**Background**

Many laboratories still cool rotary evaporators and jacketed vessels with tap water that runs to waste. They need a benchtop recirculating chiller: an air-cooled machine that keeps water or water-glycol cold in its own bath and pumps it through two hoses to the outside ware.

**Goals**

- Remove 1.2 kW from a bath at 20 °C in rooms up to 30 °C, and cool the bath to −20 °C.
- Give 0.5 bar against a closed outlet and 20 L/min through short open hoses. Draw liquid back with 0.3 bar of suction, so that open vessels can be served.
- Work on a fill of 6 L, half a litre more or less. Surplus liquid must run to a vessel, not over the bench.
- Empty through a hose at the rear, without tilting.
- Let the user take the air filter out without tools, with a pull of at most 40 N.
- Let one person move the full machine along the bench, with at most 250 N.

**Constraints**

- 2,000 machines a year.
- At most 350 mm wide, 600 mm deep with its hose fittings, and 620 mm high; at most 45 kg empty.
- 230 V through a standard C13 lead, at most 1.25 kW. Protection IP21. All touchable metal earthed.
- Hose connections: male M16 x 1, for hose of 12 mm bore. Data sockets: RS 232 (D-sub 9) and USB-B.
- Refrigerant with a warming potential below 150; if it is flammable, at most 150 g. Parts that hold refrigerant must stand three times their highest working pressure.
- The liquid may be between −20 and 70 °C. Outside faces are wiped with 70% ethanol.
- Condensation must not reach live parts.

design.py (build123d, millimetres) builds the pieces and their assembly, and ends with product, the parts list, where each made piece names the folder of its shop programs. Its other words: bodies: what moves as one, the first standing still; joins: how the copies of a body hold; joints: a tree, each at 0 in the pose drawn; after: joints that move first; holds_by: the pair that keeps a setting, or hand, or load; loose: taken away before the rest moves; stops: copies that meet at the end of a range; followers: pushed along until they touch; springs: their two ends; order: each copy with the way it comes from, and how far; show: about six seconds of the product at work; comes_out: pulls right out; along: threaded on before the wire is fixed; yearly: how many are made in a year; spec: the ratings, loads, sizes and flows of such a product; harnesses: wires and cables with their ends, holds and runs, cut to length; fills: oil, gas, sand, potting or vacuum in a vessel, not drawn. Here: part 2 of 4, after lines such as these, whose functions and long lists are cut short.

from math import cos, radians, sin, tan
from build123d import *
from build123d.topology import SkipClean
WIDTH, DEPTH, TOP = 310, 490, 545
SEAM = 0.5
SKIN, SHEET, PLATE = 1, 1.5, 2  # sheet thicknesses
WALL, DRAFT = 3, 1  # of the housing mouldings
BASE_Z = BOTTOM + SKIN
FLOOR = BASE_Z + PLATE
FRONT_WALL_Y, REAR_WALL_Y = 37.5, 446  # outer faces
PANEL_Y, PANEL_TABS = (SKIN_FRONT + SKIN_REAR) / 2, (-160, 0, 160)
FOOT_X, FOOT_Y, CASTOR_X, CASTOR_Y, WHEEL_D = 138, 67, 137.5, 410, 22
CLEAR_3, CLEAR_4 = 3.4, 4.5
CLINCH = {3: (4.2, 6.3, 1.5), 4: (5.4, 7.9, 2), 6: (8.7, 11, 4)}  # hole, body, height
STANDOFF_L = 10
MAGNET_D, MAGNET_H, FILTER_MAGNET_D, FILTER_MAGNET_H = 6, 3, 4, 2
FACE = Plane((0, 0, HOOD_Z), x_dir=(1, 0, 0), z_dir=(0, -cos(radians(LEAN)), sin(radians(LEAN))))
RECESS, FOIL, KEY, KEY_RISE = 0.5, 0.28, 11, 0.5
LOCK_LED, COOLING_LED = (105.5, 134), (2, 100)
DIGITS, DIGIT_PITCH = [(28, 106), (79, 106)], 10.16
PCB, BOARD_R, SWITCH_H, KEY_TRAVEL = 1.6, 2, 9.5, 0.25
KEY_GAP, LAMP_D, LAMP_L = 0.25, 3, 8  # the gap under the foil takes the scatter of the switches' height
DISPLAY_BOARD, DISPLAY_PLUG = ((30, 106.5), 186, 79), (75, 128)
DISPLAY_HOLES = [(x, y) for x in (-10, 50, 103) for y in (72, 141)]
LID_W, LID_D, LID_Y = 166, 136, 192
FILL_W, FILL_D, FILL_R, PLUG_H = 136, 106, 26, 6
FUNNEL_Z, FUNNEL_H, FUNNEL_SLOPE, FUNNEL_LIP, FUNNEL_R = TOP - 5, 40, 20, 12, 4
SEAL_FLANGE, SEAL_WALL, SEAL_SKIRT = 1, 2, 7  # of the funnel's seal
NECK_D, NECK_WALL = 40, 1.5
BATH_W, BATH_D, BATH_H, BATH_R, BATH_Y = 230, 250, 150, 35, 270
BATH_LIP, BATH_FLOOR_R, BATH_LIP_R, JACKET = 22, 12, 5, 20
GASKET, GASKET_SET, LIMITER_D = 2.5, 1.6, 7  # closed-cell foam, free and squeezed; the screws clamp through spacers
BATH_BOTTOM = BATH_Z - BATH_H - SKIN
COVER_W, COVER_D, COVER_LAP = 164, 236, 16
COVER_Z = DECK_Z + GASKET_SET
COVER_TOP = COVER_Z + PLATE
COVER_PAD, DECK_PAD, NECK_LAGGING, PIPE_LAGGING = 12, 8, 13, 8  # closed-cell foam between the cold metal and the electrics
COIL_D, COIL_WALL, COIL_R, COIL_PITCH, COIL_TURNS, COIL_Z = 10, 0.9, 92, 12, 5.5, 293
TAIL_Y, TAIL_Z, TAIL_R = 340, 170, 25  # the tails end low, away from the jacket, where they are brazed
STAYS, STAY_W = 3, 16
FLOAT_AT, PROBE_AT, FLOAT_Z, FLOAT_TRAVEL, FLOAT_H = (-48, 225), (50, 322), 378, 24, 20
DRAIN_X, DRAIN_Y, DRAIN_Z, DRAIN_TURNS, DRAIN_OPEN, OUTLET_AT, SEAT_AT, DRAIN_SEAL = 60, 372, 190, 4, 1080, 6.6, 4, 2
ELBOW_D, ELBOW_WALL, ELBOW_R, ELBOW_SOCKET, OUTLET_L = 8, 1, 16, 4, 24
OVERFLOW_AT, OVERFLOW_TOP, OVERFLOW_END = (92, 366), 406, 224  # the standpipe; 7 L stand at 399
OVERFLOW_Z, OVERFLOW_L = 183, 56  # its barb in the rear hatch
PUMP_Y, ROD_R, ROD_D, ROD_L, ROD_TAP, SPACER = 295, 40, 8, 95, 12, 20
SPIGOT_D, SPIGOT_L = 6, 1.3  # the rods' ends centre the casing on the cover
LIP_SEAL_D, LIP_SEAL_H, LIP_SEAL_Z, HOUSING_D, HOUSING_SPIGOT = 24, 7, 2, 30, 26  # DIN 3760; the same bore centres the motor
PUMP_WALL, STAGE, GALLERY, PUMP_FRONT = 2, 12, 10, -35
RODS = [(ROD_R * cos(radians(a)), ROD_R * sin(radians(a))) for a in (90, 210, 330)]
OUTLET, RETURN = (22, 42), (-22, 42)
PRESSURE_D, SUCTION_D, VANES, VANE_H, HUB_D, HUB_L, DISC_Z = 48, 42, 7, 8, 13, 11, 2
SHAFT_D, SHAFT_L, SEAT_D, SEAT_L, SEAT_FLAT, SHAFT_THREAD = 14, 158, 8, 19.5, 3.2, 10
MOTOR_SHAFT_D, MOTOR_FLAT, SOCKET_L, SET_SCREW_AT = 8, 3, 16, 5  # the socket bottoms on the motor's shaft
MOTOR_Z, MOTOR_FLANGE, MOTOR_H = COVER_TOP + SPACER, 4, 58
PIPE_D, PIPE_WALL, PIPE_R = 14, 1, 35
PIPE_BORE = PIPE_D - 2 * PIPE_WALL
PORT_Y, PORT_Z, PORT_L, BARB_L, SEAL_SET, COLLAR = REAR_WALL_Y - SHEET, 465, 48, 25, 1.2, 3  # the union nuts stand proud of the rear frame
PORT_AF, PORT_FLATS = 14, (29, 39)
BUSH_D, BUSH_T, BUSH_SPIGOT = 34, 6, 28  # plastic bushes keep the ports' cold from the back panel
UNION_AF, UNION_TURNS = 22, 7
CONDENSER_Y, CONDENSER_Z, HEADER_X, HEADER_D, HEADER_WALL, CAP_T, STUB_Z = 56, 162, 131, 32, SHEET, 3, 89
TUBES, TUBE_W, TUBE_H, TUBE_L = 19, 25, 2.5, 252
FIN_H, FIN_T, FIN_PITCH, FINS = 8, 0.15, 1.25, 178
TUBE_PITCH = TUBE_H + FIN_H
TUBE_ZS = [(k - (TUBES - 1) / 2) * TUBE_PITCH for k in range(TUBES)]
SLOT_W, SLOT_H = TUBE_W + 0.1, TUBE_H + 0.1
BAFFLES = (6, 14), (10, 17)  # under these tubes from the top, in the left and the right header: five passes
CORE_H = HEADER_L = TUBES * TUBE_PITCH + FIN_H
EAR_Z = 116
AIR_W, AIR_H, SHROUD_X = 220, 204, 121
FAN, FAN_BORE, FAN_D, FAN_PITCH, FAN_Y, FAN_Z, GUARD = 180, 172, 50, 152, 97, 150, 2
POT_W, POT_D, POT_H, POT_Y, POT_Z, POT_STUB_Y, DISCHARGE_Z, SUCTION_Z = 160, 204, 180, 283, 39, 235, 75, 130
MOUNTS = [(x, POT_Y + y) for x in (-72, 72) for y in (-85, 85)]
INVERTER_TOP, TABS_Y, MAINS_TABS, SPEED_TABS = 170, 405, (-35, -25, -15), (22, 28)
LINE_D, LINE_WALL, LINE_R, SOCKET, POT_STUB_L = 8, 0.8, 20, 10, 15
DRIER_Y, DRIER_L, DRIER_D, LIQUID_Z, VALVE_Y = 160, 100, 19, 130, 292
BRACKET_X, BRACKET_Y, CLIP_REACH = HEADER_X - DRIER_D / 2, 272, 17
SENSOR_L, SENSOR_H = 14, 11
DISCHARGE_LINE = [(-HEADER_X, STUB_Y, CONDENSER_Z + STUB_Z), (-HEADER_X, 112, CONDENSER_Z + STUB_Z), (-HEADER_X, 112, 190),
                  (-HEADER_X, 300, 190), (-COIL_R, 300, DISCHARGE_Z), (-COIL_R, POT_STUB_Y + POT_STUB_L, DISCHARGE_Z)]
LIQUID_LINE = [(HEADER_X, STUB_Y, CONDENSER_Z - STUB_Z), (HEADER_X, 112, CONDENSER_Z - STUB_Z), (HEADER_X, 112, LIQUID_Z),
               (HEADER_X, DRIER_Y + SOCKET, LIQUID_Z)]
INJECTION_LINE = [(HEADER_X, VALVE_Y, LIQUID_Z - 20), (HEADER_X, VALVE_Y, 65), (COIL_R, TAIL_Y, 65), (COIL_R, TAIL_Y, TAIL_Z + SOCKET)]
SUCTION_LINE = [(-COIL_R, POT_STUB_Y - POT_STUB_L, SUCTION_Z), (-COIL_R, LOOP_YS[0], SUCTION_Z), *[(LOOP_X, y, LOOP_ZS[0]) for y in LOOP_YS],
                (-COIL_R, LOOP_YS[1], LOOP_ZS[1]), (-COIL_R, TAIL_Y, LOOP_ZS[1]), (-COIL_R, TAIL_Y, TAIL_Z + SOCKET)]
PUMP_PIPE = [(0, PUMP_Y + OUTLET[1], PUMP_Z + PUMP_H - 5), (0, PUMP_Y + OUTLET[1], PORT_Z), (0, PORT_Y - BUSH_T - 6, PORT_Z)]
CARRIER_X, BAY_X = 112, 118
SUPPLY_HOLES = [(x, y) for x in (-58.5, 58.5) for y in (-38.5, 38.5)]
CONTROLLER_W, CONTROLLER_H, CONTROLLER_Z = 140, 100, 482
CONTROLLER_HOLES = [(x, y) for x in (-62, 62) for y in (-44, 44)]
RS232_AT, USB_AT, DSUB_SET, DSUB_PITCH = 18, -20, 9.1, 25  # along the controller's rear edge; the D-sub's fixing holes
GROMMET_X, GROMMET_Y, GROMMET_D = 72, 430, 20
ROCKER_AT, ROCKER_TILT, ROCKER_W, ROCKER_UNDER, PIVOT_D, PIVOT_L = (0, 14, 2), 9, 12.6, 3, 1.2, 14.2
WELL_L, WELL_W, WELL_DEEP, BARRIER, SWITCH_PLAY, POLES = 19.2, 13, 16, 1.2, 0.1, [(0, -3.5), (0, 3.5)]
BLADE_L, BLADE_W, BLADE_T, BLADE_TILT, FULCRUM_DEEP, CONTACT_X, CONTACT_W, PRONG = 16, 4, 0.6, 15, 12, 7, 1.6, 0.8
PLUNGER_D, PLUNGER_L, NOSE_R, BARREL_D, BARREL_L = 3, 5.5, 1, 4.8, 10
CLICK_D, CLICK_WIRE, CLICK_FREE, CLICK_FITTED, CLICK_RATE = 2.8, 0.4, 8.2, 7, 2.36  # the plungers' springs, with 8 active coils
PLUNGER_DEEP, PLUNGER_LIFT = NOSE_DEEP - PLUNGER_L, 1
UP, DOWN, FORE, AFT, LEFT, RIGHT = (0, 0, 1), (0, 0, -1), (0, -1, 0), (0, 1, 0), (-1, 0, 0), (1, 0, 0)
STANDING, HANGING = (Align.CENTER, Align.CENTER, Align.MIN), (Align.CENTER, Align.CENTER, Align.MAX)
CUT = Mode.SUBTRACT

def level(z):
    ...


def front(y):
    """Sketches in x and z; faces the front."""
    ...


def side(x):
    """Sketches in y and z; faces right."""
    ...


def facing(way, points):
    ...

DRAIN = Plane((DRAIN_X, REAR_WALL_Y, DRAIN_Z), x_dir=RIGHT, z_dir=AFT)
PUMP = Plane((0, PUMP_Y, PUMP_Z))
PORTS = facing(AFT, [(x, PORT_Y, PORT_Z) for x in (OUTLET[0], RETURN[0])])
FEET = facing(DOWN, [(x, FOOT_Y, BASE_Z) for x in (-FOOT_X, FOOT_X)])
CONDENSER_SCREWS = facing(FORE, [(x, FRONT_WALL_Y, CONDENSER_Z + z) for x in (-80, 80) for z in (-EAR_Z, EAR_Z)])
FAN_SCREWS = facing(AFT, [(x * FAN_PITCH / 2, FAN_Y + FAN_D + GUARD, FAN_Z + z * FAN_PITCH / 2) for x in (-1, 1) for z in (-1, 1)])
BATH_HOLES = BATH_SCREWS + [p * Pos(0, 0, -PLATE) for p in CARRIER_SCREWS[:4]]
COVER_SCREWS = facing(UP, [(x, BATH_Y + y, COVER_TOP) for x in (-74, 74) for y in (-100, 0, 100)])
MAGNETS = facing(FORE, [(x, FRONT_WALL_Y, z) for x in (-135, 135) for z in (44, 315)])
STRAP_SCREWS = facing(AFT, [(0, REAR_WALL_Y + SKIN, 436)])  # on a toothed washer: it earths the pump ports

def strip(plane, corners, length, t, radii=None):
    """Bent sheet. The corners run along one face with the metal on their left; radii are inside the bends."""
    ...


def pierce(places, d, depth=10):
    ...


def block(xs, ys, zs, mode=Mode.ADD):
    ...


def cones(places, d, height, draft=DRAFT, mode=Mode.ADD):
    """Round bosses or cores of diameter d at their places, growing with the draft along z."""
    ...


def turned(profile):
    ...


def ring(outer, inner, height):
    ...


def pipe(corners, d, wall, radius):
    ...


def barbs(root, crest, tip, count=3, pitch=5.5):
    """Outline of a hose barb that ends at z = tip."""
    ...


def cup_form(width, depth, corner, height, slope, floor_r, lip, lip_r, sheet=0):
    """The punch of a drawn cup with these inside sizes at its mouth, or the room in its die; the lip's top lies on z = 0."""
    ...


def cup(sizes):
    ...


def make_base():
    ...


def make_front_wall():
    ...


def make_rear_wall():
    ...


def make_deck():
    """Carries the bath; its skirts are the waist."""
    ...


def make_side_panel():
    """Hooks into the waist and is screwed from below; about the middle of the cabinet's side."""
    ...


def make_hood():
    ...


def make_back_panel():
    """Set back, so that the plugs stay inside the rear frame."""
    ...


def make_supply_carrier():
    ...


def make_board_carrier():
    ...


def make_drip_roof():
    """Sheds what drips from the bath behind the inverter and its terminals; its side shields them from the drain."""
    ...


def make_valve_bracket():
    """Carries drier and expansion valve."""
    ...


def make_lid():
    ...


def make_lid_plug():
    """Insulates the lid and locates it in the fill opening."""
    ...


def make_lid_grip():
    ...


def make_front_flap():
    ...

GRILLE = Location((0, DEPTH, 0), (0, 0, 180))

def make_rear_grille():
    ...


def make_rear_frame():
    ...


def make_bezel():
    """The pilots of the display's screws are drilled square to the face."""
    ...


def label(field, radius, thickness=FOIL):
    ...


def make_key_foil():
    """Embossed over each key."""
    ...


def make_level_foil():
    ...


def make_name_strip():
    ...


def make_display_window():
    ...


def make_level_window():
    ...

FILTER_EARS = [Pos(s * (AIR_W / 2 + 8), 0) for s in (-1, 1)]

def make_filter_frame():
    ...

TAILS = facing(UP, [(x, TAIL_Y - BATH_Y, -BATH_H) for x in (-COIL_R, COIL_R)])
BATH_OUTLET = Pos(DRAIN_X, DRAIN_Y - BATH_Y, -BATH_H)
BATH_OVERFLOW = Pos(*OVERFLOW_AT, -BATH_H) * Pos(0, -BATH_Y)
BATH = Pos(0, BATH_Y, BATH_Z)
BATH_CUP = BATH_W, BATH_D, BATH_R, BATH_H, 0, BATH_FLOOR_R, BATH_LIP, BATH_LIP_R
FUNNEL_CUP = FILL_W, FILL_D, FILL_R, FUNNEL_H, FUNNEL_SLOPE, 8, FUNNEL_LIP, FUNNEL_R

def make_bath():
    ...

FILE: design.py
def jacket_block():
    with BuildPart() as solid:
        with BuildSketch(level(-SKIN)):
            RectangleRounded(BATH_W + 2 * (SKIN + JACKET), BATH_D + 2 * (SKIN + JACKET), BATH_R + SKIN + JACKET)
        extrude(amount=-BATH_H - JACKET, taper=0.6)
        fillet(solid.faces().sort_by(Axis.Z)[0].edges(), BATH_FLOOR_R + SKIN)
    return solid.part


def make_bath_jacket():
    """Bonded to the bath all over, up to its lip, so that no room air reaches the cold wall."""
    with BuildPart() as jacket:
        add(jacket_block())
        add(cup_form(*BATH_CUP, SKIN), mode=CUT)
        for places, d in ((TAILS, COIL_D), ([BATH_OUTLET, BATH_OVERFLOW], PIPE_D)):
            cones([p * Pos(0, 0, -JACKET - 2) for p in places], d, JACKET + 4, 0.6, CUT)
        cones([BATH.inverse() * p * Pos(0, 0, -11) for p in BATH_HOLES], 5.5, 8, 13, CUT)  # for nuts and screws
    return jacket.part


def gasket(width, depth, corner, band, thickness, holes=()):
    with BuildPart() as seal:
        with BuildSketch():
            RectangleRounded(width, depth, corner)
            RectangleRounded(width - 2 * band, depth - 2 * band, max(corner - band, 10), mode=CUT)
            with Locations(*[(p.position.X, p.position.Y - BATH_Y) for p in holes]):
                Circle(LIMITER_D / 2 + 0.1, mode=CUT)
        extrude(amount=thickness)
    return seal.part


def make_bath_gasket():
    return gasket(BATH_W + 2 * BATH_LIP, BATH_D + 2 * BATH_LIP, BATH_R + BATH_LIP, BATH_LIP - BATH_LIP_R - SKIN, GASKET, BATH_HOLES)


def make_cover_gasket():
    return gasket(COVER_W, COVER_D, 8, COVER_LAP, GASKET, COVER_SCREWS)


def make_deck_pad():
    with BuildPart() as pad:
        with BuildSketch():
            RectangleRounded(2 * CARRIER_X - 4, BATH_D + 16, 12)
            RectangleRounded(COVER_W + 1, COVER_D + 1, 8.5, mode=CUT)
        extrude(amount=DECK_PAD)
    return pad.part


def make_cover_pad():
    with BuildPart() as pad:
        with BuildSketch():
            with Locations((0, BATH_Y)):
                RectangleRounded(COVER_W - 1, COVER_D, 8)
            with Locations((0, LID_Y - NECK_D)):
                RectangleRounded(NECK_D, 3 * NECK_D, NECK_D / 2 - 2, mode=CUT)
            for points, d in (([FLOAT_AT], 19), ([PROBE_AT], 14), ([(p.position.X, p.position.Y) for p in COVER_SCREWS], 8)):
                with Locations(*points):
                    Circle(d / 2, mode=CUT)
            for points, d in (([(0, 0)], HOUSING_D), ([OUTLET, RETURN], PIPE_D + 2 * PIPE_LAGGING), (RODS, ROD_D)):
                with Locations((0, PUMP_Y)), Locations(*points):
                    Circle(d / 2, mode=CUT)
        extrude(amount=COVER_PAD)
    return pad.part


def seal_form(inset):
    """The outside of the funnel's seal, or its throat if inset by the wall; the hood's top lies on z = 0."""
    with BuildPart() as form:
        for z, amount, taper in ((SEAL_FLANGE, FUNNEL_Z - TOP - SEAL_FLANGE, 0), (FUNNEL_Z - TOP, -SEAL_SKIRT, FUNNEL_SLOPE - 4)):
            with BuildSketch(level(z)):
                RectangleRounded(FILL_W - 2 * inset, FILL_D - 2 * inset, FILL_R - inset)
            extrude(amount=amount, taper=taper)
    return form.part


def make_funnel_seal():
    """Snaps into the fill opening once the hood is on. Its skirt presses on the funnel's wall, and the lid lies on its flange."""
    with BuildPart() as seal:
        add(seal_form(0))
        for z, grow, amount, taper in ((0, 8, SEAL_FLANGE, 0), (-SKIN - 0.1, 0.6, -2.5, 15)):
            with BuildSketch(level(z)):
                RectangleRounded(FILL_W + 2 * grow, FILL_D + 2 * grow, FILL_R + grow)
            extrude(amount=amount, taper=taper)
        add(seal_form(SEAL_WALL), mode=CUT)
    return seal.part


def make_funnel():
    with BuildPart() as funnel:
        add(cup(FUNNEL_CUP))
        pierce([Pos(0, 0, -FUNNEL_H)], NECK_D - 2 * NECK_WALL, 2)
    return funnel.part


NECK_L = round(FUNNEL_Z - FUNNEL_H - SKIN - COVER_TOP, 1)


def make_filler_neck():
    return ring(NECK_D, NECK_D - 2 * NECK_WALL, NECK_L)


def make_overflow_pipe():
    return ring(PIPE_D, PIPE_BORE, OVERFLOW_TOP - OVERFLOW_END)


def make_bath_cover():
    with BuildPart() as cover:
        with BuildSketch():
            with Locations((0, BATH_Y)):
                RectangleRounded(COVER_W, COVER_D, 8)
            for points, d in (([(0, LID_Y)], NECK_D - 2 * NECK_WALL), ([FLOAT_AT], 10.2), ([PROBE_AT], 8.2),
                              ([(p.position.X, p.position.Y) for p in COVER_SCREWS], CLEAR_4)):
                with Locations(*points):
                    Circle(d / 2, mode=CUT)
            for points, d in (([(0, 0)], HOUSING_SPIGOT + 0.1), ([OUTLET, RETURN], GROMMET_D), (RODS, SPIGOT_D + 0.15)):
                with Locations((0, PUMP_Y)), Locations(*points):
                    Circle(d / 2, mode=CUT)
        extrude(amount=PLATE)
    return cover.part


def make_evaporator_coil():
    """Both tails leave through the bath's floor."""
    high = COIL_Z + COIL_TURNS * COIL_PITCH
    with BuildPart() as coil:
        with BuildLine() as path:
            FilletPolyline((COIL_R, TAIL_Y, TAIL_Z), (COIL_R, TAIL_Y, COIL_Z), (COIL_R, BATH_Y, COIL_Z), radius=TAIL_R)
            for k in range(round(2 * COIL_TURNS)):
                add(Helix(COIL_PITCH, COIL_PITCH / 2, COIL_R, lefthand=True, mode=Mode.PRIVATE).moved(Location((0, BATH_Y, COIL_Z + k * COIL_PITCH / 2), (0, 0, 180 * k))))
            FilletPolyline((-COIL_R, BATH_Y, high), (-COIL_R, TAIL_Y, high), (-COIL_R, TAIL_Y, TAIL_Z), radius=TAIL_R)
        with BuildSketch(level(TAIL_Z)):
            with Locations((COIL_R, TAIL_Y)):
                Circle(COIL_D / 2)
                Circle(COIL_D / 2 - COIL_WALL, mode=CUT)
        sweep(path=path.wire())
    return coil.part


def make_coil_stay():
    """Stands on the bath's floor and is tacked to every turn of the coil; about the coil's axis."""
    radius, floor = COIL_R + COIL_D / 2 + PLATE, BATH_BOTTOM + SKIN
    return strip(front(STAY_W / 2), [(radius - 22, floor), (radius, floor), (radius, COIL_Z + COIL_TURNS * COIL_PITCH + COIL_D / 2)], STAY_W, PLATE)


# Drain and overflow. Turned pieces are given as (radius, z); the drain takes hose of bore 8, the overflow of bore 12.
DRAIN_STUB = [(3, -1), (5, -1), (5, 0), (7, 0), (7, 2), (4, 2), *barbs(8, 9.4, 42), (3, 42)]
DRAIN_OUTLET = [(2.5, ELBOW_SOCKET), (4.05, ELBOW_SOCKET), (4.05, 0), (5, 0), (5, 6), (4, 6), *barbs(8, 9.4, OUTLET_L), (2.5, OUTLET_L)]
DRAIN_BODY_OUT = [*[(r, -z) for r, z in barbs(8, 9.4, 32)][::-1], (4, -12), (5.4, -12), (6, -11.4), (6, -2), (5.3, -2), (5.3, 0), (9, 0), (9, 33.5), (8.5, 34)]
DRAIN_BODY_IN = [(6, 34), (6, 25), (5.5, 25), (5.5, 20), (5, 19), (5, SEAT_AT), (2.5, SEAT_AT), (2.5, -32)]
DRAIN_AF, DRAIN_HEAD, DRAIN_L = 18, 32, 50
DRAIN_SCREW = [(4.6, 0), (4.6, 6.5), (4.95, 7.2), (4.95, 21.5), (5.4, 21.5), (6, 22.1), (6, DRAIN_HEAD), (9, DRAIN_HEAD), (11, DRAIN_HEAD + 2), (11, DRAIN_L - 2), (9, DRAIN_L)]
SEAL_POCKET = [(3.4, 0), (4, 1.7)]  # a dovetail
RING_GROOVE, STOP_GROOVE, THREAD_RELIEF = (3.8, 8.5, 10.5), (3.5, 13, 21.5), (5.3, 30, DRAIN_HEAD)  # radius, from and to
DRAIN_STOP = facing(FORE, [(0, -8.7, SEAT_AT + STOP_GROOVE[1] + DRAIN_TURNS + 1.5)])[0]  # a set screw in the groove ends the opening
DRAIN_ELBOW = [DRAIN.from_local_coords((0, y, OUTLET_AT + z)) for y, z in ((6.5, 0), (38.5, 0), (38.5, 32))]
OVERFLOW_OUTLET = [*[(r, -z) for r, z in barbs(13, 14.6, 34)][::-1], (6.5, -14), (7.4, -14), (8, -13.4), (8, -2), (7.3, -2), (7.3, 0),
                   (10, 0), (10, 32), (6, 32), *barbs(12, 13.2, OVERFLOW_L), (5, OVERFLOW_L), (5, -34)]


def make_drain_stub():
    return turned(DRAIN_STUB)


def make_drain_elbow():
    return pipe(DRAIN_ELBOW, ELBOW_D, ELBOW_WALL, ELBOW_R)


def make_drain_outlet():
    return turned(DRAIN_OUTLET)


def make_drain_body():
    with BuildPart() as body:
        add(turned(DRAIN_BODY_OUT + DRAIN_BODY_IN))
        add(facing(AFT, [(0, 9, OUTLET_AT)])[0] * turned([(0, 0), (4.05, 0), (4.05, -2.5), (2.5, -3.4), (2.5, -6), (0, -6)]), mode=CUT)
        pierce([DRAIN_STOP], 3, 5)
    return body.part


def make_drain_screw():
    with BuildPart() as screw:
        with BuildSketch():
            RegularPolygon(DRAIN_AF / 2, 6, major_radius=False)
        extrude(amount=DRAIN_L)
        add(turned([(0, SEAL_POCKET[-1][1]), *SEAL_POCKET[::-1], *DRAIN_SCREW, (0, DRAIN_L)]), mode=Mode.INTERSECT)
        for radius, start, end in (RING_GROOVE, STOP_GROOVE, THREAD_RELIEF):
            add(Pos(0, 0, start) * ring(14, 2 * radius, end - start), mode=CUT)
    return screw.part


def make_drain_seal():
    """A washer, so that it has room to bulge in its pocket."""
    return ring(7, 3, DRAIN_SEAL)


def make_overflow_outlet():
    return turned(OVERFLOW_OUTLET)


# ---- Pump
def pump_plate(thickness, holes):
    with BuildPart() as plate:
        with BuildSketch() as outline:
            Polygon((-44, PUMP_FRONT), (44, PUMP_FRONT), (32, 53), (-32, 53), align=None)
            fillet(outline.vertices(), 10)
            for points, d in [(RODS, CLEAR_4), *holes]:
                with Locations(*points):
                    Circle(d / 2, mode=CUT)
        extrude(amount=thickness)
    return plate.part


def make_pump_floor():
    return pump_plate(SHEET, [([(0, 0)], 26)])


def make_pump_top_plate():
    return pump_plate(SHEET, [([(0, 0)], SHAFT_D + 1.6), ([OUTLET, RETURN], PIPE_D + 0.4), (RODS, SPIGOT_D + 0.15)])


def passage(centre, radius, start, end, height):
    """The wall round a chamber and its channel, standing on z = 0."""
    with BuildPart() as wall:
        for grow, taper, mode in ((PUMP_WALL + 0.2, 0.6, Mode.ADD), (0, -0.6, CUT)):
            with BuildSketch():
                with Locations(centre):
                    Circle(radius + grow)
            extrude(amount=height, taper=taper, mode=mode)
            with BuildSketch():
                SlotCenterPoint((Vector(start) + Vector(end)) / 2, end, PIPE_D + 1 + 2 * grow)
            extrude(amount=height, taper=taper, mode=mode)
    return wall.part


def sleeves(points, outer, inner, height):
    with BuildPart() as tubes:
        cones([Pos(*p) for p in points], outer, height, -0.6)
        cones([Pos(*p) for p in points], inner, height, 0.6, CUT)
    return tubes.part


def make_pump_chamber():
    """Pressure volute below the web, suction stage above it."""
    with BuildPart() as upper:
        add(sleeves([(0, 0)], SUCTION_D + 9, SUCTION_D + 4.6, STAGE))
        with BuildSketch(level(STAGE)):
            Rectangle(70, 22)  # windows to the bath
        extrude(amount=2 - STAGE, taper=DRAFT, mode=CUT)
        add(sleeves([OUTLET], PIPE_BORE + 4.4, PIPE_BORE, STAGE))
        add(sleeves(RODS, 8.8, CLEAR_4, STAGE))
    with BuildPart() as chamber:
        add(pump_plate(PUMP_WALL, [([(0, 0)], HUB_D + 2), ([OUTLET], PIPE_BORE)]))
        add(upper.part.moved(Pos(0, 0, PUMP_WALL)))
        add(mirror(passage((1.5, -2), PRESSURE_D / 2 + 4, (OUTLET[0], 0), OUTLET, STAGE), Plane.XY, mode=Mode.PRIVATE))
        add(sleeves(RODS, 8.8, CLEAR_4, STAGE).moved(Rot(0, 180, 0)))
    return chamber.part


def make_pump_cover():
    """Its gallery leads the return pipe to the suction impeller's eye."""
    with BuildPart() as cover:
        add(pump_plate(PUMP_WALL, [([(0, 0)], 24), ([OUTLET], PIPE_BORE)]))
        with Locations((0, 0, PUMP_WALL)):
            add(passage((0, 0), 13, (0, 0), RETURN, GALLERY))
            add(sleeves([OUTLET], PIPE_D + 4.6, PIPE_D + 0.2, GALLERY))
            add(sleeves(RODS, 8.8, CLEAR_4, GALLERY))
    return cover.part


def impeller(d, hand):
    """Backward-curved vanes on a disc; the hub's end lies on z = 0 and a flat drives it."""
    with BuildPart() as vane:
        with BuildSketch(level(DISC_Z + PUMP_WALL)):
            with BuildLine(mode=Mode.PRIVATE) as curve:
                RadiusArc((10, 0), PolarLine((0, 0), d / 2 - 1.2, -35 * hand, mode=Mode.PRIVATE) @ 1, 16 * hand)
            SlotArc(curve.edge(), 1.8)
        extrude(amount=VANE_H, taper=DRAFT)
    with BuildPart() as wheel:
        with Locations((0, 0, DISC_Z)):
            Cylinder(d / 2, PUMP_WALL, align=STANDING)
        Cylinder(HUB_D / 2, DISC_Z, align=STANDING)
        cones([Pos(0, 0, DISC_Z)], HUB_D, HUB_L - DISC_Z, -DRAFT)
        with PolarLocations(0, VANES):
            add(vane.part)
        with BuildSketch():
            Circle(SEAT_D / 2 + 0.075)
            with Locations((SEAT_FLAT + 0.075, 0)):
                Rectangle(4, 10, align=(Align.MIN, Align.CENTER), mode=CUT)
        extrude(amount=HUB_L, taper=-0.6, mode=CUT)
    return wheel.part


def make_pressure_impeller():
    return impeller(PRESSURE_D, -1)


def make_suction_impeller():
    return impeller(SUCTION_D, 1)


SHOULDER_AT = SHAFT_THREAD + SEAT_L
SHAFT = [(0, 0), (2.3, 0), (3, 0.7), (3, SHAFT_THREAD - 2), (2.3, SHAFT_THREAD - 2), (2.3, SHAFT_THREAD), (SEAT_D / 2 - 0.4, SHAFT_THREAD),
         (SEAT_D / 2, SHAFT_THREAD + 0.4), (SEAT_D / 2, SHOULDER_AT), (SHAFT_D / 2 - 0.5, SHOULDER_AT), (SHAFT_D / 2, SHOULDER_AT + 1.5), (SHAFT_D / 2, SHAFT_L), (0, SHAFT_L)]
SEAL_HOUSING = [(8, -PLATE), (HOUSING_SPIGOT / 2, -PLATE), (HOUSING_SPIGOT / 2, 0), (HOUSING_D / 2, 0), (HOUSING_D / 2, SPACER - 0.3),
                (LIP_SEAL_D / 2 + 0.3, SPACER - 0.3), (LIP_SEAL_D / 2, SPACER - 1), (LIP_SEAL_D / 2, LIP_SEAL_Z), (8, LIP_SEAL_Z)]


def make_pump_shaft():
    with BuildPart() as shaft:
        add(turned(SHAFT))
        block((SEAT_FLAT, 7), (-7, 7), (SHAFT_THREAD, SHOULDER_AT), CUT)
        pierce([Pos(0, 0, SHAFT_L)], MOTOR_SHAFT_D + 0.02, SOCKET_L - 0.6)
        pierce([Pos(0, 0, SHAFT_L)], MOTOR_SHAFT_D - 0.2, SOCKET_L)
        pierce(facing(RIGHT, [(SHAFT_D / 2, 0, SHAFT_L - SET_SCREW_AT)]), 3, SHAFT_D / 2)
    return shaft.part


def make_seal_housing():
    return turned(SEAL_HOUSING)


def make_pump_rod():
    ends = [Pos(0, 0, -SPIGOT_L), Pos(0, 0, ROD_L + SPIGOT_L)]
    with BuildPart() as rod:
        Cylinder(ROD_D / 2, ROD_L, align=STANDING)
        with Locations(ends[0]):
            Cylinder(SPIGOT_D / 2, ROD_L + 2 * SPIGOT_L, align=STANDING)
        pierce(ends, 4, ROD_TAP)
        pierce(ends, 3.3, ROD_TAP + 3)
    return rod.part


def make_pump_pipe():
    return pipe(PUMP_PIPE, PIPE_D, PIPE_WALL, PIPE_R)


PORT_OUT = [*[(r, z - BUSH_T) for r, z in ((8.5, -12), (8.5, -4), (12, -4), (12, 0), (7.3, 0), (7.3, 2), (8, 2))], (8, PORT_L - 0.5), (7.5, PORT_L)]
PORT_IN = [(5.5, PORT_L), (5.5, -BUSH_T - 6), (PIPE_D / 2 + 0.25, -BUSH_T - 6), (PIPE_D / 2 + 0.25, -BUSH_T - 12)]
PORT_BUSH = [(8.25, -BUSH_T), (BUSH_D / 2, -BUSH_T), (BUSH_D / 2, 0), (BUSH_SPIGOT / 2, 0), (BUSH_SPIGOT / 2, 0.6), (8.25, 0.6)]
BARB_POCKET = [(6.7, 0), (6.9, SEAL_SET)]  # a dovetail keeps the seal, and the rim round it stops on the port
HOSE_BARB = [(7.35, 0), (7.35, COLLAR), (6, COLLAR), *barbs(12, 13.2, BARB_L), (5, BARB_L), (5, SEAL_SET)]
UNION_DEEP = UNION_TURNS + COLLAR
UNION_L = UNION_DEEP + 2
UNION_IN = [(8, 0), (8, 8.5), (7.5, 8.5), (7.5, UNION_DEEP), (6.75, UNION_DEEP), (6.75, UNION_L)]


def make_pump_port():
    with BuildPart() as port:
        add(turned(PORT_OUT + PORT_IN))
        for s in (-1, 1):
            block((s * PORT_AF / 2, s * 9), (-9, 9), PORT_FLATS, CUT)  # for the bracing spanner
    return port.part


def make_port_bush():
    return turned(PORT_BUSH)


def make_earth_strap():
    """Clamped between the two nuts of each port; its foot is screwed to the back panel."""
    y = REAR_WALL_Y + BUSH_T + 8
    with BuildPart() as strap:
        add(strip(side(-5), [(y, PORT_Z), (y, 448), (REAR_WALL_Y, 448), (REAR_WALL_Y, 429)], 10, SKIN))
        with BuildSketch(front(y)):
            with Locations((0, PORT_Z)):
                SlotCenterToCenter(OUTLET[0] - RETURN[0], 24)
        extrude(amount=-SKIN)
        pierce(PORTS, 16.5, 20)
        pierce(STRAP_SCREWS, CLEAR_4)
    return strap.part


def make_hose_barb():
    return turned(HOSE_BARB + BARB_POCKET[::-1])


def make_union_nut():
    with BuildPart() as nut:
        with BuildSketch():
            RegularPolygon(UNION_AF / 2, 6, major_radius=False)
        extrude(amount=UNION_L)
        add(turned(UNION_IN + [(UNION_AF / 2, UNION_L), (UNION_AF / 2 + 2, UNION_L - 2), (UNION_AF / 2 + 2, 0)]), mode=Mode.INTERSECT)
    return nut.part


# ---- Microchannel condenser and refrigerant lines
HEADER_STUB = [(3, 0), (5, 0), (5, 3), (6.5, 3), (6.5, 6 + SOCKET), (LINE_D / 2 + 0.05, 6 + SOCKET), (LINE_D / 2 + 0.05, 6), (3, 6)]


def make_header():
    """Slots with parallel ends toward +x, port toward +y. The slotted quarter keeps faces of its own."""
    with BuildPart() as header, SkipClean():
        with BuildSketch(Plane.XZ):
            with Locations(((HEADER_D - HEADER_WALL) / 2, 0)):
                Rectangle(HEADER_WALL, HEADER_L)
        quarter = revolve(axis=Axis.Z, revolution_arc=90, mode=Mode.PRIVATE)
        with PolarLocations(0, 4, 45):
            add(quarter)
        with BuildSketch(side(0)):
            with Locations(*[(0, z) for z in TUBE_ZS]):
                SlotOverall(SLOT_W, SLOT_H)
        extrude(amount=HEADER_D, mode=CUT)
        pierce(facing(AFT, [(0, HEADER_D / 2, STUB_Z)]), 10.1, 4)
    return header.part


def make_header_cap():
    with BuildPart() as cap:
        Cylinder(HEADER_D / 2 - HEADER_WALL - 0.05, CAP_T, align=STANDING)
    return cap.part


def make_header_stub():
    return turned(HEADER_STUB)


def make_condenser_fin():
    with BuildPart() as fin:
        with BuildSketch(Plane.XZ):
            with Locations((-FIN_T / 2, 0)):
                Rectangle((FINS - 1) * FIN_PITCH + FIN_T, FIN_H, align=Align.MIN)
            with Locations(*[(k * FIN_PITCH + FIN_T / 2, FIN_T * (k % 2)) for k in range(FINS - 1)]):
                Rectangle(FIN_PITCH - FIN_T, FIN_H - FIN_T, align=Align.MIN, mode=CUT)
        extrude(amount=-TUBE_W)
    return fin.part


def make_condenser_plate():
    """Lies on fins and header caps and carries the core's screws; about the middle of the core."""
    y, z = FRONT_WALL_Y + SHEET - CONDENSER_Y, CORE_H / 2
    with BuildPart() as plate:
        add(strip(side(-105), [(y, EAR_Z + 8), (y, z), (TUBE_W / 2, z)], 210, SHEET))
        with BuildSketch(level(z)):
            SlotCenterToCenter(2 * HEADER_X, TUBE_W)
        extrude(amount=SHEET)
        pierce([Pos(0, -CONDENSER_Y, -CONDENSER_Z) * p for p in CONDENSER_SCREWS], CLEAR_4)
    return plate.part


def make_fan_shroud():
    y, leg, ear = FRONT_WALL_Y + 2 * SHEET, CORE_H / 2 + SHEET + SEAM, EAR_Z + 8
    with BuildPart() as shroud:
        hat = [(y, ear), (y, leg), (FAN_Y - SHEET, leg), (FAN_Y - SHEET, -leg), (y, -leg), (y, -ear)]
        add(strip(side(4 - SHROUD_X), [(a, CONDENSER_Z + b) for a, b in hat], 2 * SHROUD_X - 8, SHEET))
        add(strip(level(CONDENSER_Z - leg + 3), [(SHROUD_X, 69.5), (SHROUD_X, FAN_Y), (-SHROUD_X, FAN_Y), (-SHROUD_X, 69.5)], 2 * leg - 6, SHEET))
        pierce(facing(AFT, [(0, FAN_Y, FAN_Z)]), FAN_BORE, 2)
        pierce([p * Pos(0, 0, -FAN_D - GUARD) for p in FAN_SCREWS] + CONDENSER_SCREWS, CLINCH[4][0])
    return shroud.part


def make_discharge_line():
    return pipe(DISCHARGE_LINE, LINE_D, LINE_WALL, LINE_R)


def make_liquid_line():
    return pipe(LIQUID_LINE, LINE_D, LINE_WALL, LINE_R)


def make_injection_line():
    return pipe(INJECTION_LINE, LINE_D, LINE_WALL, LINE_R)


def make_suction_line():
    return pipe(SUCTION_LINE, LINE_D, LINE_WALL, LINE_R)


# ---- Boards
def bare_board(width, height, holes):
    with BuildPart() as board:
        with BuildSketch():
            RectangleRounded(width, height, BOARD_R)
            with Locations(*holes):
                Circle(1.6, mode=CUT)
        extrude(amount=PCB)
    return board.part


def make_display_board():
    (u, v), width, height = DISPLAY_BOARD
    return bare_board(width, height, [(x - u, y - v) for x, y in DISPLAY_HOLES])


def make_controller_board():
    socket = [(DSUB_SET - CONTROLLER_W / 2, RS232_AT + s * DSUB_PITCH / 2) for s in (-1, 1)]
    return bare_board(CONTROLLER_W, CONTROLLER_H, CONTROLLER_HOLES + socket)

# ---- Bought parts
def make_screw(d, length, head_d, head_h, domed=True):
    with BuildPart() as screw:
        Cylinder(head_d / 2, head_h, align=STANDING)
        fillet(screw.edges().sort_by(Axis.Z)[-1], head_h * (0.8 if domed else 0.1))
        Cylinder(d / 2, length, align=HANGING)
        with BuildSketch(level(head_h)):
            RegularPolygon(d * 0.32, 6, major_radius=False)
        extrude(amount=-head_h * 0.6, mode=CUT)
    return screw.part


def make_nut(d, flats, height):
    with BuildPart() as nut:
        with BuildSketch():
            RegularPolygon(flats / 2, 6, major_radius=False)
            Circle(d / 2, mode=CUT)
        extrude(amount=height)
    return nut.part


def make_clinch_nut(d):
    hole, body, height = CLINCH[d]
    return turned([(d / 2, -0.9), (hole / 2, -0.9), (hole / 2, 0), (body / 2, 0), (body / 2, height), (d / 2, height)])


def make_pin(d, length):
    return turned([(0, 0), (d / 2, 0), (d / 2, length), (0, length)])


def make_foot():
    return turned([(0, -10), (3, -10), (3, 0), (9, 0), (9, 6), (15, BASE_Z - 3), (15, BASE_Z), (0, BASE_Z)])


def make_castor_fork():
    drop = BASE_Z - WHEEL_D / 2
    with BuildPart() as fork:
        with BuildSketch(side(0)):
            Polygon((-6, -5), (6, -5), (12, drop), (-12, drop), align=None)
        extrude(amount=9, both=True)
        block((-7, 7), (-13, 13), (-6, drop), CUT)
        block((-9, 9), (-24, 24), (drop - PLATE, drop))
        Cylinder(2.5, 20, rotation=(0, 90, 0))
        pierce([Pos(0, y, drop) for y in (-18, 18)], CLEAR_4, 3)
    return fork.part


def make_castor_wheel():
    with BuildPart() as wheel:
        Cylinder(WHEEL_D / 2, 13, rotation=(0, 90, 0))
        fillet(wheel.edges().filter_by(GeomType.CIRCLE), 2)
        Cylinder(2.6, 13, rotation=(0, 90, 0), mode=CUT)
    return wheel.part


def make_compressor():
    """Hermetic pot on its foot plate, with the inverter on its rear end."""
    with BuildPart() as pot:
        with BuildSketch(level(POT_Z)):
            with Locations((0, POT_Y)):
                SlotOverall(POT_D, POT_W, rotation=90)
        extrude(amount=POT_H)
        fillet(pot.faces().filter_by(Plane.XY).edges(), 45)
        with BuildSketch(level(POT_Z)):
            with Locations((0, POT_Y)):
                RectangleRounded(172, 198, 14)
            with Locations(*MOUNTS):
                Circle(7, mode=CUT)
        extrude(amount=3)
        block((-45, 45), (POT_Y + 80, 420), (80, INVERTER_TOP))
        for xs, width in ((MAINS_TABS, 6.3), (SPEED_TABS, 2.8)):
            with Locations(*[(x, TABS_Y, INVERTER_TOP) for x in xs]):
                Box(width, 0.8, 8, align=STANDING)
        for z, s in ((DISCHARGE_Z, 1), (SUCTION_Z, -1)):
            mouth = (-COIL_R, POT_STUB_Y + s * (POT_STUB_L + SOCKET), z)
            add(pipe([(-40, POT_STUB_Y, z), (-COIL_R, POT_STUB_Y, z), mouth], 10, 2, 12))
            pierce(facing(AFT, [mouth]), LINE_D + 0.1, SOCKET)
        add(pipe([(40, POT_STUB_Y, 150), (90, POT_STUB_Y, 150), (90, POT_STUB_Y, 190)], 6, 2.5, 12))  # charging stub, pinched
    return pot.part


def make_mount_grommet():
    low = POT_Z - FLOOR
    return turned([(4.6, 0), (11, 0), (11, low), (7, low), (7, low + 3), (9, low + 3), (9, 18), (4.6, 18)])


def make_mount_sleeve():
    return turned([(3.2, 0), (4.5, 0), (4.5, 18), (9, 18), (9, 19.5), (3.2, 19.5)])


def make_multiport_tube():
    with BuildPart() as tube:
        with BuildSketch(side(0)):
            SlotOverall(TUBE_W, TUBE_H)
            with GridLocations(3.8, 0, 6, 1):
                Rectangle(3.2, 1.5, mode=CUT)
        extrude(amount=TUBE_L / 2, both=True)
    return tube.part


def make_fan_frame():
    with BuildPart() as frame:
        with BuildSketch():
            RectangleRounded(FAN, FAN, 12)
            Circle(FAN_BORE / 2, mode=CUT)
            with GridLocations(FAN_PITCH, FAN_PITCH, 2, 2):
                Circle(CLEAR_4 / 2, mode=CUT)
        extrude(amount=FAN_D)
        with BuildSketch(level(FAN_D)):
            Circle(34)
            Rectangle(FAN - 2, 7)
            Rectangle(7, FAN - 2)
        extrude(amount=-5)
        with Locations((0, 0, FAN_D)):
            Cylinder(8, 35, align=HANGING)
    return frame.part


def make_fan_rotor():
    with BuildPart() as rotor:
        with Locations((0, 0, 4)):
            Cylinder(34, FAN_D - 10, align=STANDING)
        with PolarLocations(57, 5), Locations(Location((0, 0, 24), (35, 0, 0))):
            Box(62, 56, 2)
        Cylinder(FAN_BORE / 2 - 2, 2 * FAN_D, mode=Mode.INTERSECT)
        pierce([Pos(0, 0, FAN_D)], 16.1, 35.2)
    return rotor.part


def make_fan_guard():
    with BuildPart() as guard:
        with BuildSketch():
            for radius in range(FAN_BORE // 2 - 4, 30, -8):
                Circle(radius + GUARD / 2)
                Circle(radius - GUARD / 2, mode=CUT)
            for angle in (45, -45):
                Rectangle(FAN_PITCH * 2 ** 0.5, GUARD, rotation=angle)
            with GridLocations(FAN_PITCH, FAN_PITCH, 2, 2):
                Circle(4.5)
                Circle(CLEAR_4 / 2, mode=CUT)
        extrude(amount=GUARD)
    return guard.part


def make_filter_drier():
    """Along z, with a branch for the pressure switch."""
    bore = LINE_D / 2 + 0.05
    with BuildPart() as drier:
        half = [(bore, 0), (5, 0), (5, 12), (DRIER_D / 2, 20)]
        add(turned(half + [(r, DRIER_L - z) for r, z in half[::-1]] + [(bore, DRIER_L - SOCKET), (3, DRIER_L - SOCKET), (3, SOCKET), (bore, SOCKET)]))
        with Locations(Plane((0, -8, 30), z_dir=FORE)):
            Cylinder(4, 14, align=STANDING)
        pierce(facing(FORE, [(0, -22, 30)]), 6.1, SOCKET)
    return drier.part


def make_pressure_switch():
    return turned([(0, 0), (3, 0), (3, 22), (9, 26), (9, 48), (0, 48)])


def make_expansion_valve():
    """Stepper needle valve: inlet from -y, outlet down, coil on top."""
    with BuildPart() as valve:
        add(turned([(LINE_D / 2 + 0.05, -30), (5, -30), (5, -9), (DRIER_D / 2, -9), (DRIER_D / 2, 20), (18, 20), (18, 48), (9, 48), (9, 58), (0, 60), (0, 3), (3, 3), (3, -20), (LINE_D / 2 + 0.05, -20)]))
        with BuildSketch(front(-4)):
            Circle(LINE_D / 2)
        extrude(amount=VALVE_Y - 4 - DRIER_Y - DRIER_L + SOCKET)
        with BuildSketch(front(0)):
            Circle(2.5)
        extrude(amount=50, mode=CUT)
    return valve.part


def make_pipe_clip():
    x, r = CLIP_REACH, DRIER_D / 2
    with BuildPart() as clip:
        add(strip(front(6), [(-6, 0), (x - r, 0), (x - r, 2 * r), (x + r, 2 * r), (x + r, r - 2)], 12, SKIN, [SKIN, r - 0.01, r - 0.01]))
        pierce([Pos()], CLEAR_4, 2)
    return clip.part


def make_pipe_sensor():
    """Its saddle is taped on a line that runs along z."""
    with BuildPart() as sensor:
        block((0, SENSOR_H), (-3, 3), (-SENSOR_L / 2, SENSOR_L / 2))
        pierce([Pos()], LINE_D)
    return sensor.part


def make_shaft_seal():
    outer, lip = LIP_SEAL_D / 2, SHAFT_D / 2 - 0.15
    return turned([(outer - 1.2, 0), (outer, 0), (outer, LIP_SEAL_H), (7.5, LIP_SEAL_H), (7.5, 4), (lip, 2), (7.5, 1), (8.7, 1), (8.7, 5.5), (outer - 1.2, 5.5)])


def make_pump_motor():
    with BuildPart() as motor:
        with BuildSketch():
            Circle(31)
            with PolarLocations(ROD_R - 6, 3, 90):
                SlotCenterToCenter(12, 12)
            with Locations(*RODS):
                Circle(CLEAR_4 / 2, mode=CUT)
        extrude(amount=MOTOR_FLANGE)
        Cylinder(30, MOTOR_H, align=STANDING)
        Cylinder(LIP_SEAL_D / 2 - 0.03, 3, align=HANGING)  # pilot
        pierce([Pos()], MOTOR_SHAFT_D + 0.06, 30)
    return motor.part


def make_motor_shaft():
    with BuildPart() as shaft:
        add(make_pin(MOTOR_SHAFT_D, 50).moved(Pos(0, 0, -SPACER)))
        chamfer(shaft.edges().sort_by(Axis.Z)[0], 0.8)
        with Locations((MOTOR_FLAT + 1, 0, SOCKET_L - SET_SCREW_AT - SPACER)):
            Box(2, 8, 3.4, mode=CUT)  # a short flat, whose ends keep the set screw from slipping off
    return shaft.part


def make_float_stem():
    """About the underside of the bath cover."""
    low, high = [FLOAT_Z - COVER_Z + s * (FLOAT_TRAVEL + FLOAT_H / 2) for s in (-1, 1)]
    return turned([(0, low - 2), (6, low - 2), (6, low), (4, low), (4, high), (7.5, high), (7.5, 0), (5, 0), (5, 12), (0, 12)])


def make_float():
    with BuildPart() as bob:
        Cylinder(13, FLOAT_H)
        fillet(bob.edges().filter_by(GeomType.CIRCLE), 4)
        Hole(4.4)
    return bob.part


def make_probe():
    with BuildPart() as probe:
        add(turned([(0, -100), (1.5, -100), (1.5, -10), (4, -10), (4, 0), (3, 0), (3, 18), (0, 18)]))
        add(make_nut(5, 12, 5))
    return probe.part


def make_power_supply():
    with BuildPart() as supply:
        block((-79.5, 62.5), (-48.5, 48.5), (0, 30))
        block((62.5, 79.5), (-48.5, 48.5), (0, 1.5))
        block((62.5, 77.5), (-46, 21.5), (0, 17))  # screw terminals
        pierce([Pos(*p) for p in SUPPLY_HOLES], 3, 2.6)
    return supply.part


def gable(deep, tilt, length):
    """Stands on the floor of the switch's well, and falls from its ridge to both sides."""
    eaves = -deep - length / 2 * tan(radians(tilt))
    Polygon((-length / 2, -WELL_DEEP), (length / 2, -WELL_DEEP), (length / 2, eaves), (0, -deep), (-length / 2, eaves), align=None)


def make_inlet():
    middle = Plane(ROCKER_AT, x_dir=RIGHT, z_dir=FORE)
    with BuildPart() as inlet:
        with BuildSketch():
            RectangleRounded(31, 51.5, 2)
            SlotOverall(50, 12)
        extrude(amount=3)
        with BuildSketch():
            RectangleRounded(27.1, 47.1, 2)
        extrude(amount=-24)
        with BuildSketch(level(3)):
            with Locations((0, -13.5)):
                Polygon((-12.3, -8.3), (12.3, -8.3), (12.3, 3.3), (7.3, 8.3), (-7.3, 8.3), (-12.3, 3.3), align=None)
        extrude(amount=-16.5, mode=CUT)
        with Locations((-7, -15.5, -14), (7, -15.5, -14), (0, -11.5, -14)):
            Box(2, 4, 15.5, align=STANDING)
        with Locations((-7, 12, -24), (7, 12, -24), (0, -12, -24)):
            Box(4.8, 0.8, 8, align=HANGING)  # switched live and neutral, earth
        with Locations(ROCKER_AT):
            Box(WELL_L, WELL_W, 2 * WELL_DEEP, mode=CUT)
        pierce([middle.location], PIVOT_D + SWITCH_PLAY, PIVOT_L / 2 + 2 * SWITCH_PLAY)
        with BuildSketch(middle):  # the barrier between the poles stops the rocker both ways
            gable(ROCKER_UNDER / cos(radians(ROCKER_TILT)), ROCKER_TILT, WELL_L)
        extrude(amount=BARRIER / 2, both=True)
        with BuildSketch(*[middle.offset(y) for _, y in POLES]):  # fixed contact, fulcrum and rest
            gable(FULCRUM_DEEP, BLADE_TILT, 2 * CONTACT_X + CONTACT_W)
            with GridLocations(CONTACT_X - (CONTACT_W - PRONG) / 2, 0, 2, 1):
                Rectangle(CONTACT_X - (CONTACT_W + PRONG) / 2, 2 * WELL_DEEP, mode=CUT)
        extrude(amount=BLADE_W / 2, both=True)
        with Locations(*[Vector(ROCKER_AT) + (*p, -FULCRUM_DEEP) for p in POLES]), GridLocations(0, BLADE_W - PRONG, 1, 2):
            Box(PRONG, PRONG, 4 * BLADE_T)  # the fulcrum's prongs stand in the blade's notches
        with Locations((0, 0.3, 3)):
            Box(24, 8, 1, mode=CUT)  # fuse drawer
        with Locations((-20, 0, 3), (20, 0, 3)):
            CounterSinkHole(CLEAR_3 / 2, 3.4, counter_sink_angle=90)
    return inlet.part


def make_rocker():
    with BuildPart() as rocker:
        with BuildSketch(Plane.XZ):
            Polygon((-8.8, 3.2), (0, 1.8), (8.8, 3.2), (8.2, -ROCKER_UNDER), (-8.2, -ROCKER_UNDER), align=None)
        extrude(amount=ROCKER_W / 2, both=True)
        Cylinder(PIVOT_D / 2, PIVOT_L, rotation=(90, 0, 0))
        with Locations(*POLES):
            Cylinder(BARREL_D / 2, BARREL_L, align=HANGING)
            with Locations((0, 0, CLICK_FITTED - PLUNGER_DEEP)):
                Cylinder((PLUNGER_D + SWITCH_PLAY) / 2, WELL_DEEP, align=HANGING, mode=CUT)
    return rocker.part


def make_rocker_plunger():
    with BuildPart() as plunger:
        Cylinder(NOSE_R, PLUNGER_L - NOSE_R, align=HANGING)
        Cylinder(PLUNGER_D / 2, PLUNGER_L - 1.5 * NOSE_R, align=HANGING)
        with Locations((0, 0, NOSE_R - PLUNGER_L)):
            Sphere(NOSE_R)
    return plunger.part


def make_rocker_spring():
    return ring(CLICK_D, CLICK_D - 2 * CLICK_WIRE, CLICK_FITTED)


def make_contact_blade():
    with BuildPart() as blade:
        Box(BLADE_L, BLADE_W, BLADE_T, align=STANDING)
        with GridLocations(0, BLADE_W, 1, 2):
            Box(PRONG + 4 * SWITCH_PLAY, 2 * (PRONG + SWITCH_PLAY), BLADE_T, align=STANDING, mode=CUT)
    return blade.part


def make_key_switch():
    with BuildPart() as switch:
        Box(6, 6, 3.5, align=STANDING)
        with GridLocations(0, 4.5, 1, 2):
            Box(9, 0.7, 0.3, align=STANDING)
        pierce([Pos(0, 0, 3.5)], 3.7, 1.3)
    return switch.part


def make_key_button():
    return turned([(0, 2.7), (1.75, 2.7), (1.75, SWITCH_H - 0.15), (1.6, SWITCH_H), (0, SWITCH_H)])


def segments(height):
    """Four seven-segment digits."""
    with BuildPart() as bars:
        with BuildSketch():
            with GridLocations(DIGIT_PITCH, 0, 4, 1):
                with Locations((-0.6, -5), (0, 0), (0.6, 5)):
                    SlotOverall(4.2, 1)
                with Locations(*[(x + y * 0.12, y) for x in (-2.7, 2.7) for y in (-2.5, 2.5)]):
                    SlotOverall(4.2, 1, rotation=83)
        extrude(amount=height)
    return bars.part


def make_digit_case():
    with BuildPart() as case:
        Box(40.2, 16, 7, align=STANDING)
        Box(38.5, 13, 5, align=STANDING, mode=CUT)
        add(segments(7), mode=CUT)
    return case.part


def make_digit_segments():
    with BuildPart() as lit:
        Box(38.5, 13, 5, align=STANDING)
        add(segments(7))
        split(bisect_by=level(1))
    return lit.part


def make_level_led():
    with BuildPart() as led:
        Box(2, 5, 7, align=STANDING)
    return led.part


def make_grommet(panel, bore):
    with BuildPart() as grommet:
        with Locations((0, 0, 1), (0, 0, -panel - 1)):
            Cylinder(12.5, 2)
        fillet(grommet.edges(), 0.8)
        Cylinder(GROMMET_D / 2, panel, align=HANGING)
        pierce([Pos()], bore)
    return grommet.part


def make_filter_mesh():
    return label(((0, 0), AIR_W - 6, AIR_H - 6), 4)


def make_o_ring(bore, cord):
    with BuildPart() as seal:
        Torus((bore + cord) / 2, cord / 2)
    return seal.part


SLEEVE_TOP = BATH_BOTTOM - JACKET
HOSE = [(DRAIN_X, DRAIN_Y, BATH_BOTTOM - 23), (DRAIN_X, DRAIN_Y, DRAIN_Z), (DRAIN_X, REAR_WALL_Y - 13, DRAIN_Z)]
OVERFLOW_HOSE = [(*OVERFLOW_AT, SLEEVE_TOP - 2), (*OVERFLOW_AT, OVERFLOW_Z), (OVERFLOW_AT[0], REAR_WALL_Y - 15, OVERFLOW_Z)]


def hose_clamps(hose, outside):
    return [p * ring(outside + 1.2, outside - 0.2, 6) for p in facing(DOWN, [Vector(hose[0]) + (0, 0, -2)]) + facing(FORE, [Vector(hose[2]) + (0, -2, 0)])]


def make_line_sleeve(corners, sensor):
    with BuildPart() as sleeve:
        add(pipe([*corners, (*corners[-1][:2], SLEEVE_TOP)], 20, 5, LINE_R))
        add(sensor.location * make_pipe_sensor(), mode=CUT)
    return sleeve.part


def make_drain_sleeve():
    """Over hose, clamps and nut, from the jacket to the rear wall."""
    with BuildPart() as sleeve:
        add(pipe([(DRAIN_X, DRAIN_Y, SLEEVE_TOP), HOSE[1], (DRAIN_X, REAR_WALL_Y - SHEET, DRAIN_Z)], 12 + 2 * PIPE_LAGGING, PIPE_LAGGING, 25))
        for clamp in hose_clamps(HOSE, 12):
            add(clamp, mode=CUT)
        pierce([DRAIN.location * Pos(0, 0, -SHEET)], 21, 6)
    return sleeve.part


def make_pipe_sleeve():
    """From the grommet to the port's bush."""
    with BuildPart() as sleeve:
        add(pipe([(0, PUMP_PIPE[0][1], COVER_TOP + 2), PUMP_PIPE[1], (0, PORT_Y - BUSH_T, PORT_Z)], PIPE_D + 2 * PIPE_LAGGING, PIPE_LAGGING, PIPE_R))
        add(Pos(-OUTLET[0], 0) * PORTS[0] * turned([*PORT_OUT[:4], (0, -BUSH_T), (0, PORT_OUT[0][1])]), mode=CUT)
    return sleeve.part


if __name__ == "__main__":
    screw, nut, big_nut = make_screw(4, 10, 7.6, 2.2), make_clinch_nut(4), make_clinch_nut(6)
    board_screw, tapping_screw, standoff = make_screw(3, 6, 5.7, 1.65), make_screw(3.5, 13, 6.6, 2.9), ring(4.2, 3, STANDOFF_L)
    panel, header, cap, stub, tube, fin = make_side_panel(), make_header(), make_header_cap(), make_header_stub(), make_multiport_tube(), make_condenser_fin()
    condenser, overturned = Pos(0, CONDENSER_Y, CONDENSER_Z), Rot(0, 180, 0)
    headers = [condenser * turn * Pos(-HEADER_X, 0, 0) for turn in (Rot(), overturned)]
    baffles = [condenser * Pos(x, 0, TUBE_ZS[-k] - (TUBE_PITCH + CAP_T) / 2) for x, ks in zip((-HEADER_X, HEADER_X), BAFFLES) for k in ks]
    castors = [Pos(x, CASTOR_Y, WHEEL_D / 2) for x in (-CASTOR_X, CASTOR_X)]
    fan = facing(AFT, [(0, FAN_Y, FAN_Z)])[0]
    pump, drain, foils, lid = PUMP.location, DRAIN.location, FACE.offset(-RECESS).location, Pos(0, LID_Y, TOP + SEAL_FLANGE)
    air_filter = facing(FORE, [(0, FRONT_WALL_Y, CONDENSER_Z)])[0]
    assembly = Compound(children=[
        Pos() * make_base(),  # Base-1
        Pos() * make_front_wall(),  # Front wall-1
        Pos() * make_rear_wall(),  # Rear wall-1
        Pos() * make_deck(),  # Deck-1
        *[Location((0, PANEL_Y, 0), (0, 0, a)) * panel for a in (180, 0)],  # Side panel
        Pos() * make_hood(),  # Hood-1
        Pos() * make_back_panel(),  # Back panel-1
        Pos() * make_supply_carrier(),  # Supply carrier-1
        Pos() * make_board_carrier(),  # Board carrier-1
        Pos() * make_drip_roof(),  # Drip roof-1
        Pos() * make_valve_bracket(),  # Valve bracket-1
        Pos() * make_bezel(),  # Bezel-1
        Pos() * make_front_flap(),  # Front flap-1
        GRILLE * make_rear_grille(),  # Rear grille-1
        Pos() * make_rear_frame(),  # Rear frame-1
        lid * make_lid(),  # Lid-1
        lid * Pos(0, 0, PLATE) * make_lid_grip(),  # Lid grip-1
        lid * Pos(0, 0, -PLUG_H) * make_lid_plug(),  # Lid plug-1
        foils * make_key_foil(),  # Key foil-1
        foils * make_level_foil(),  # Level foil-1
        foils * make_name_strip(),  # Name strip-1
        foils * make_display_window(),  # Display window-1
        foils * make_level_window(),  # Level window-1
        foils * Pos(*LOCK_LED, FOIL - LAMP_L) * make_pin(LAMP_D, LAMP_L),  # Light pipe-1
        air_filter * make_filter_frame(),  # Filter frame-1
        air_filter * Pos(0, 0, 2) * make_filter_mesh(),  # Filter mesh-1
        *[air_filter * p * make_pin(FILTER_MAGNET_D, FILTER_MAGNET_H) for p in FILTER_EARS],  # Filter magnet
        *[p * make_pin(MAGNET_D, MAGNET_H) for p in MAGNETS],  # Flap magnet
        *[p * make_foot() for p in FEET],  # Foot
        *[p * make_castor_fork() for p in castors],  # Castor fork
        *[p * make_castor_wheel() for p in castors],  # Castor wheel
        BATH * make_bath(),  # Bath-1
        BATH * make_bath_jacket(),  # Bath jacket-1
        BATH * Pos(0, 0, (GASKET_SET - GASKET) / 2) * make_bath_gasket(),  # Bath gasket-1
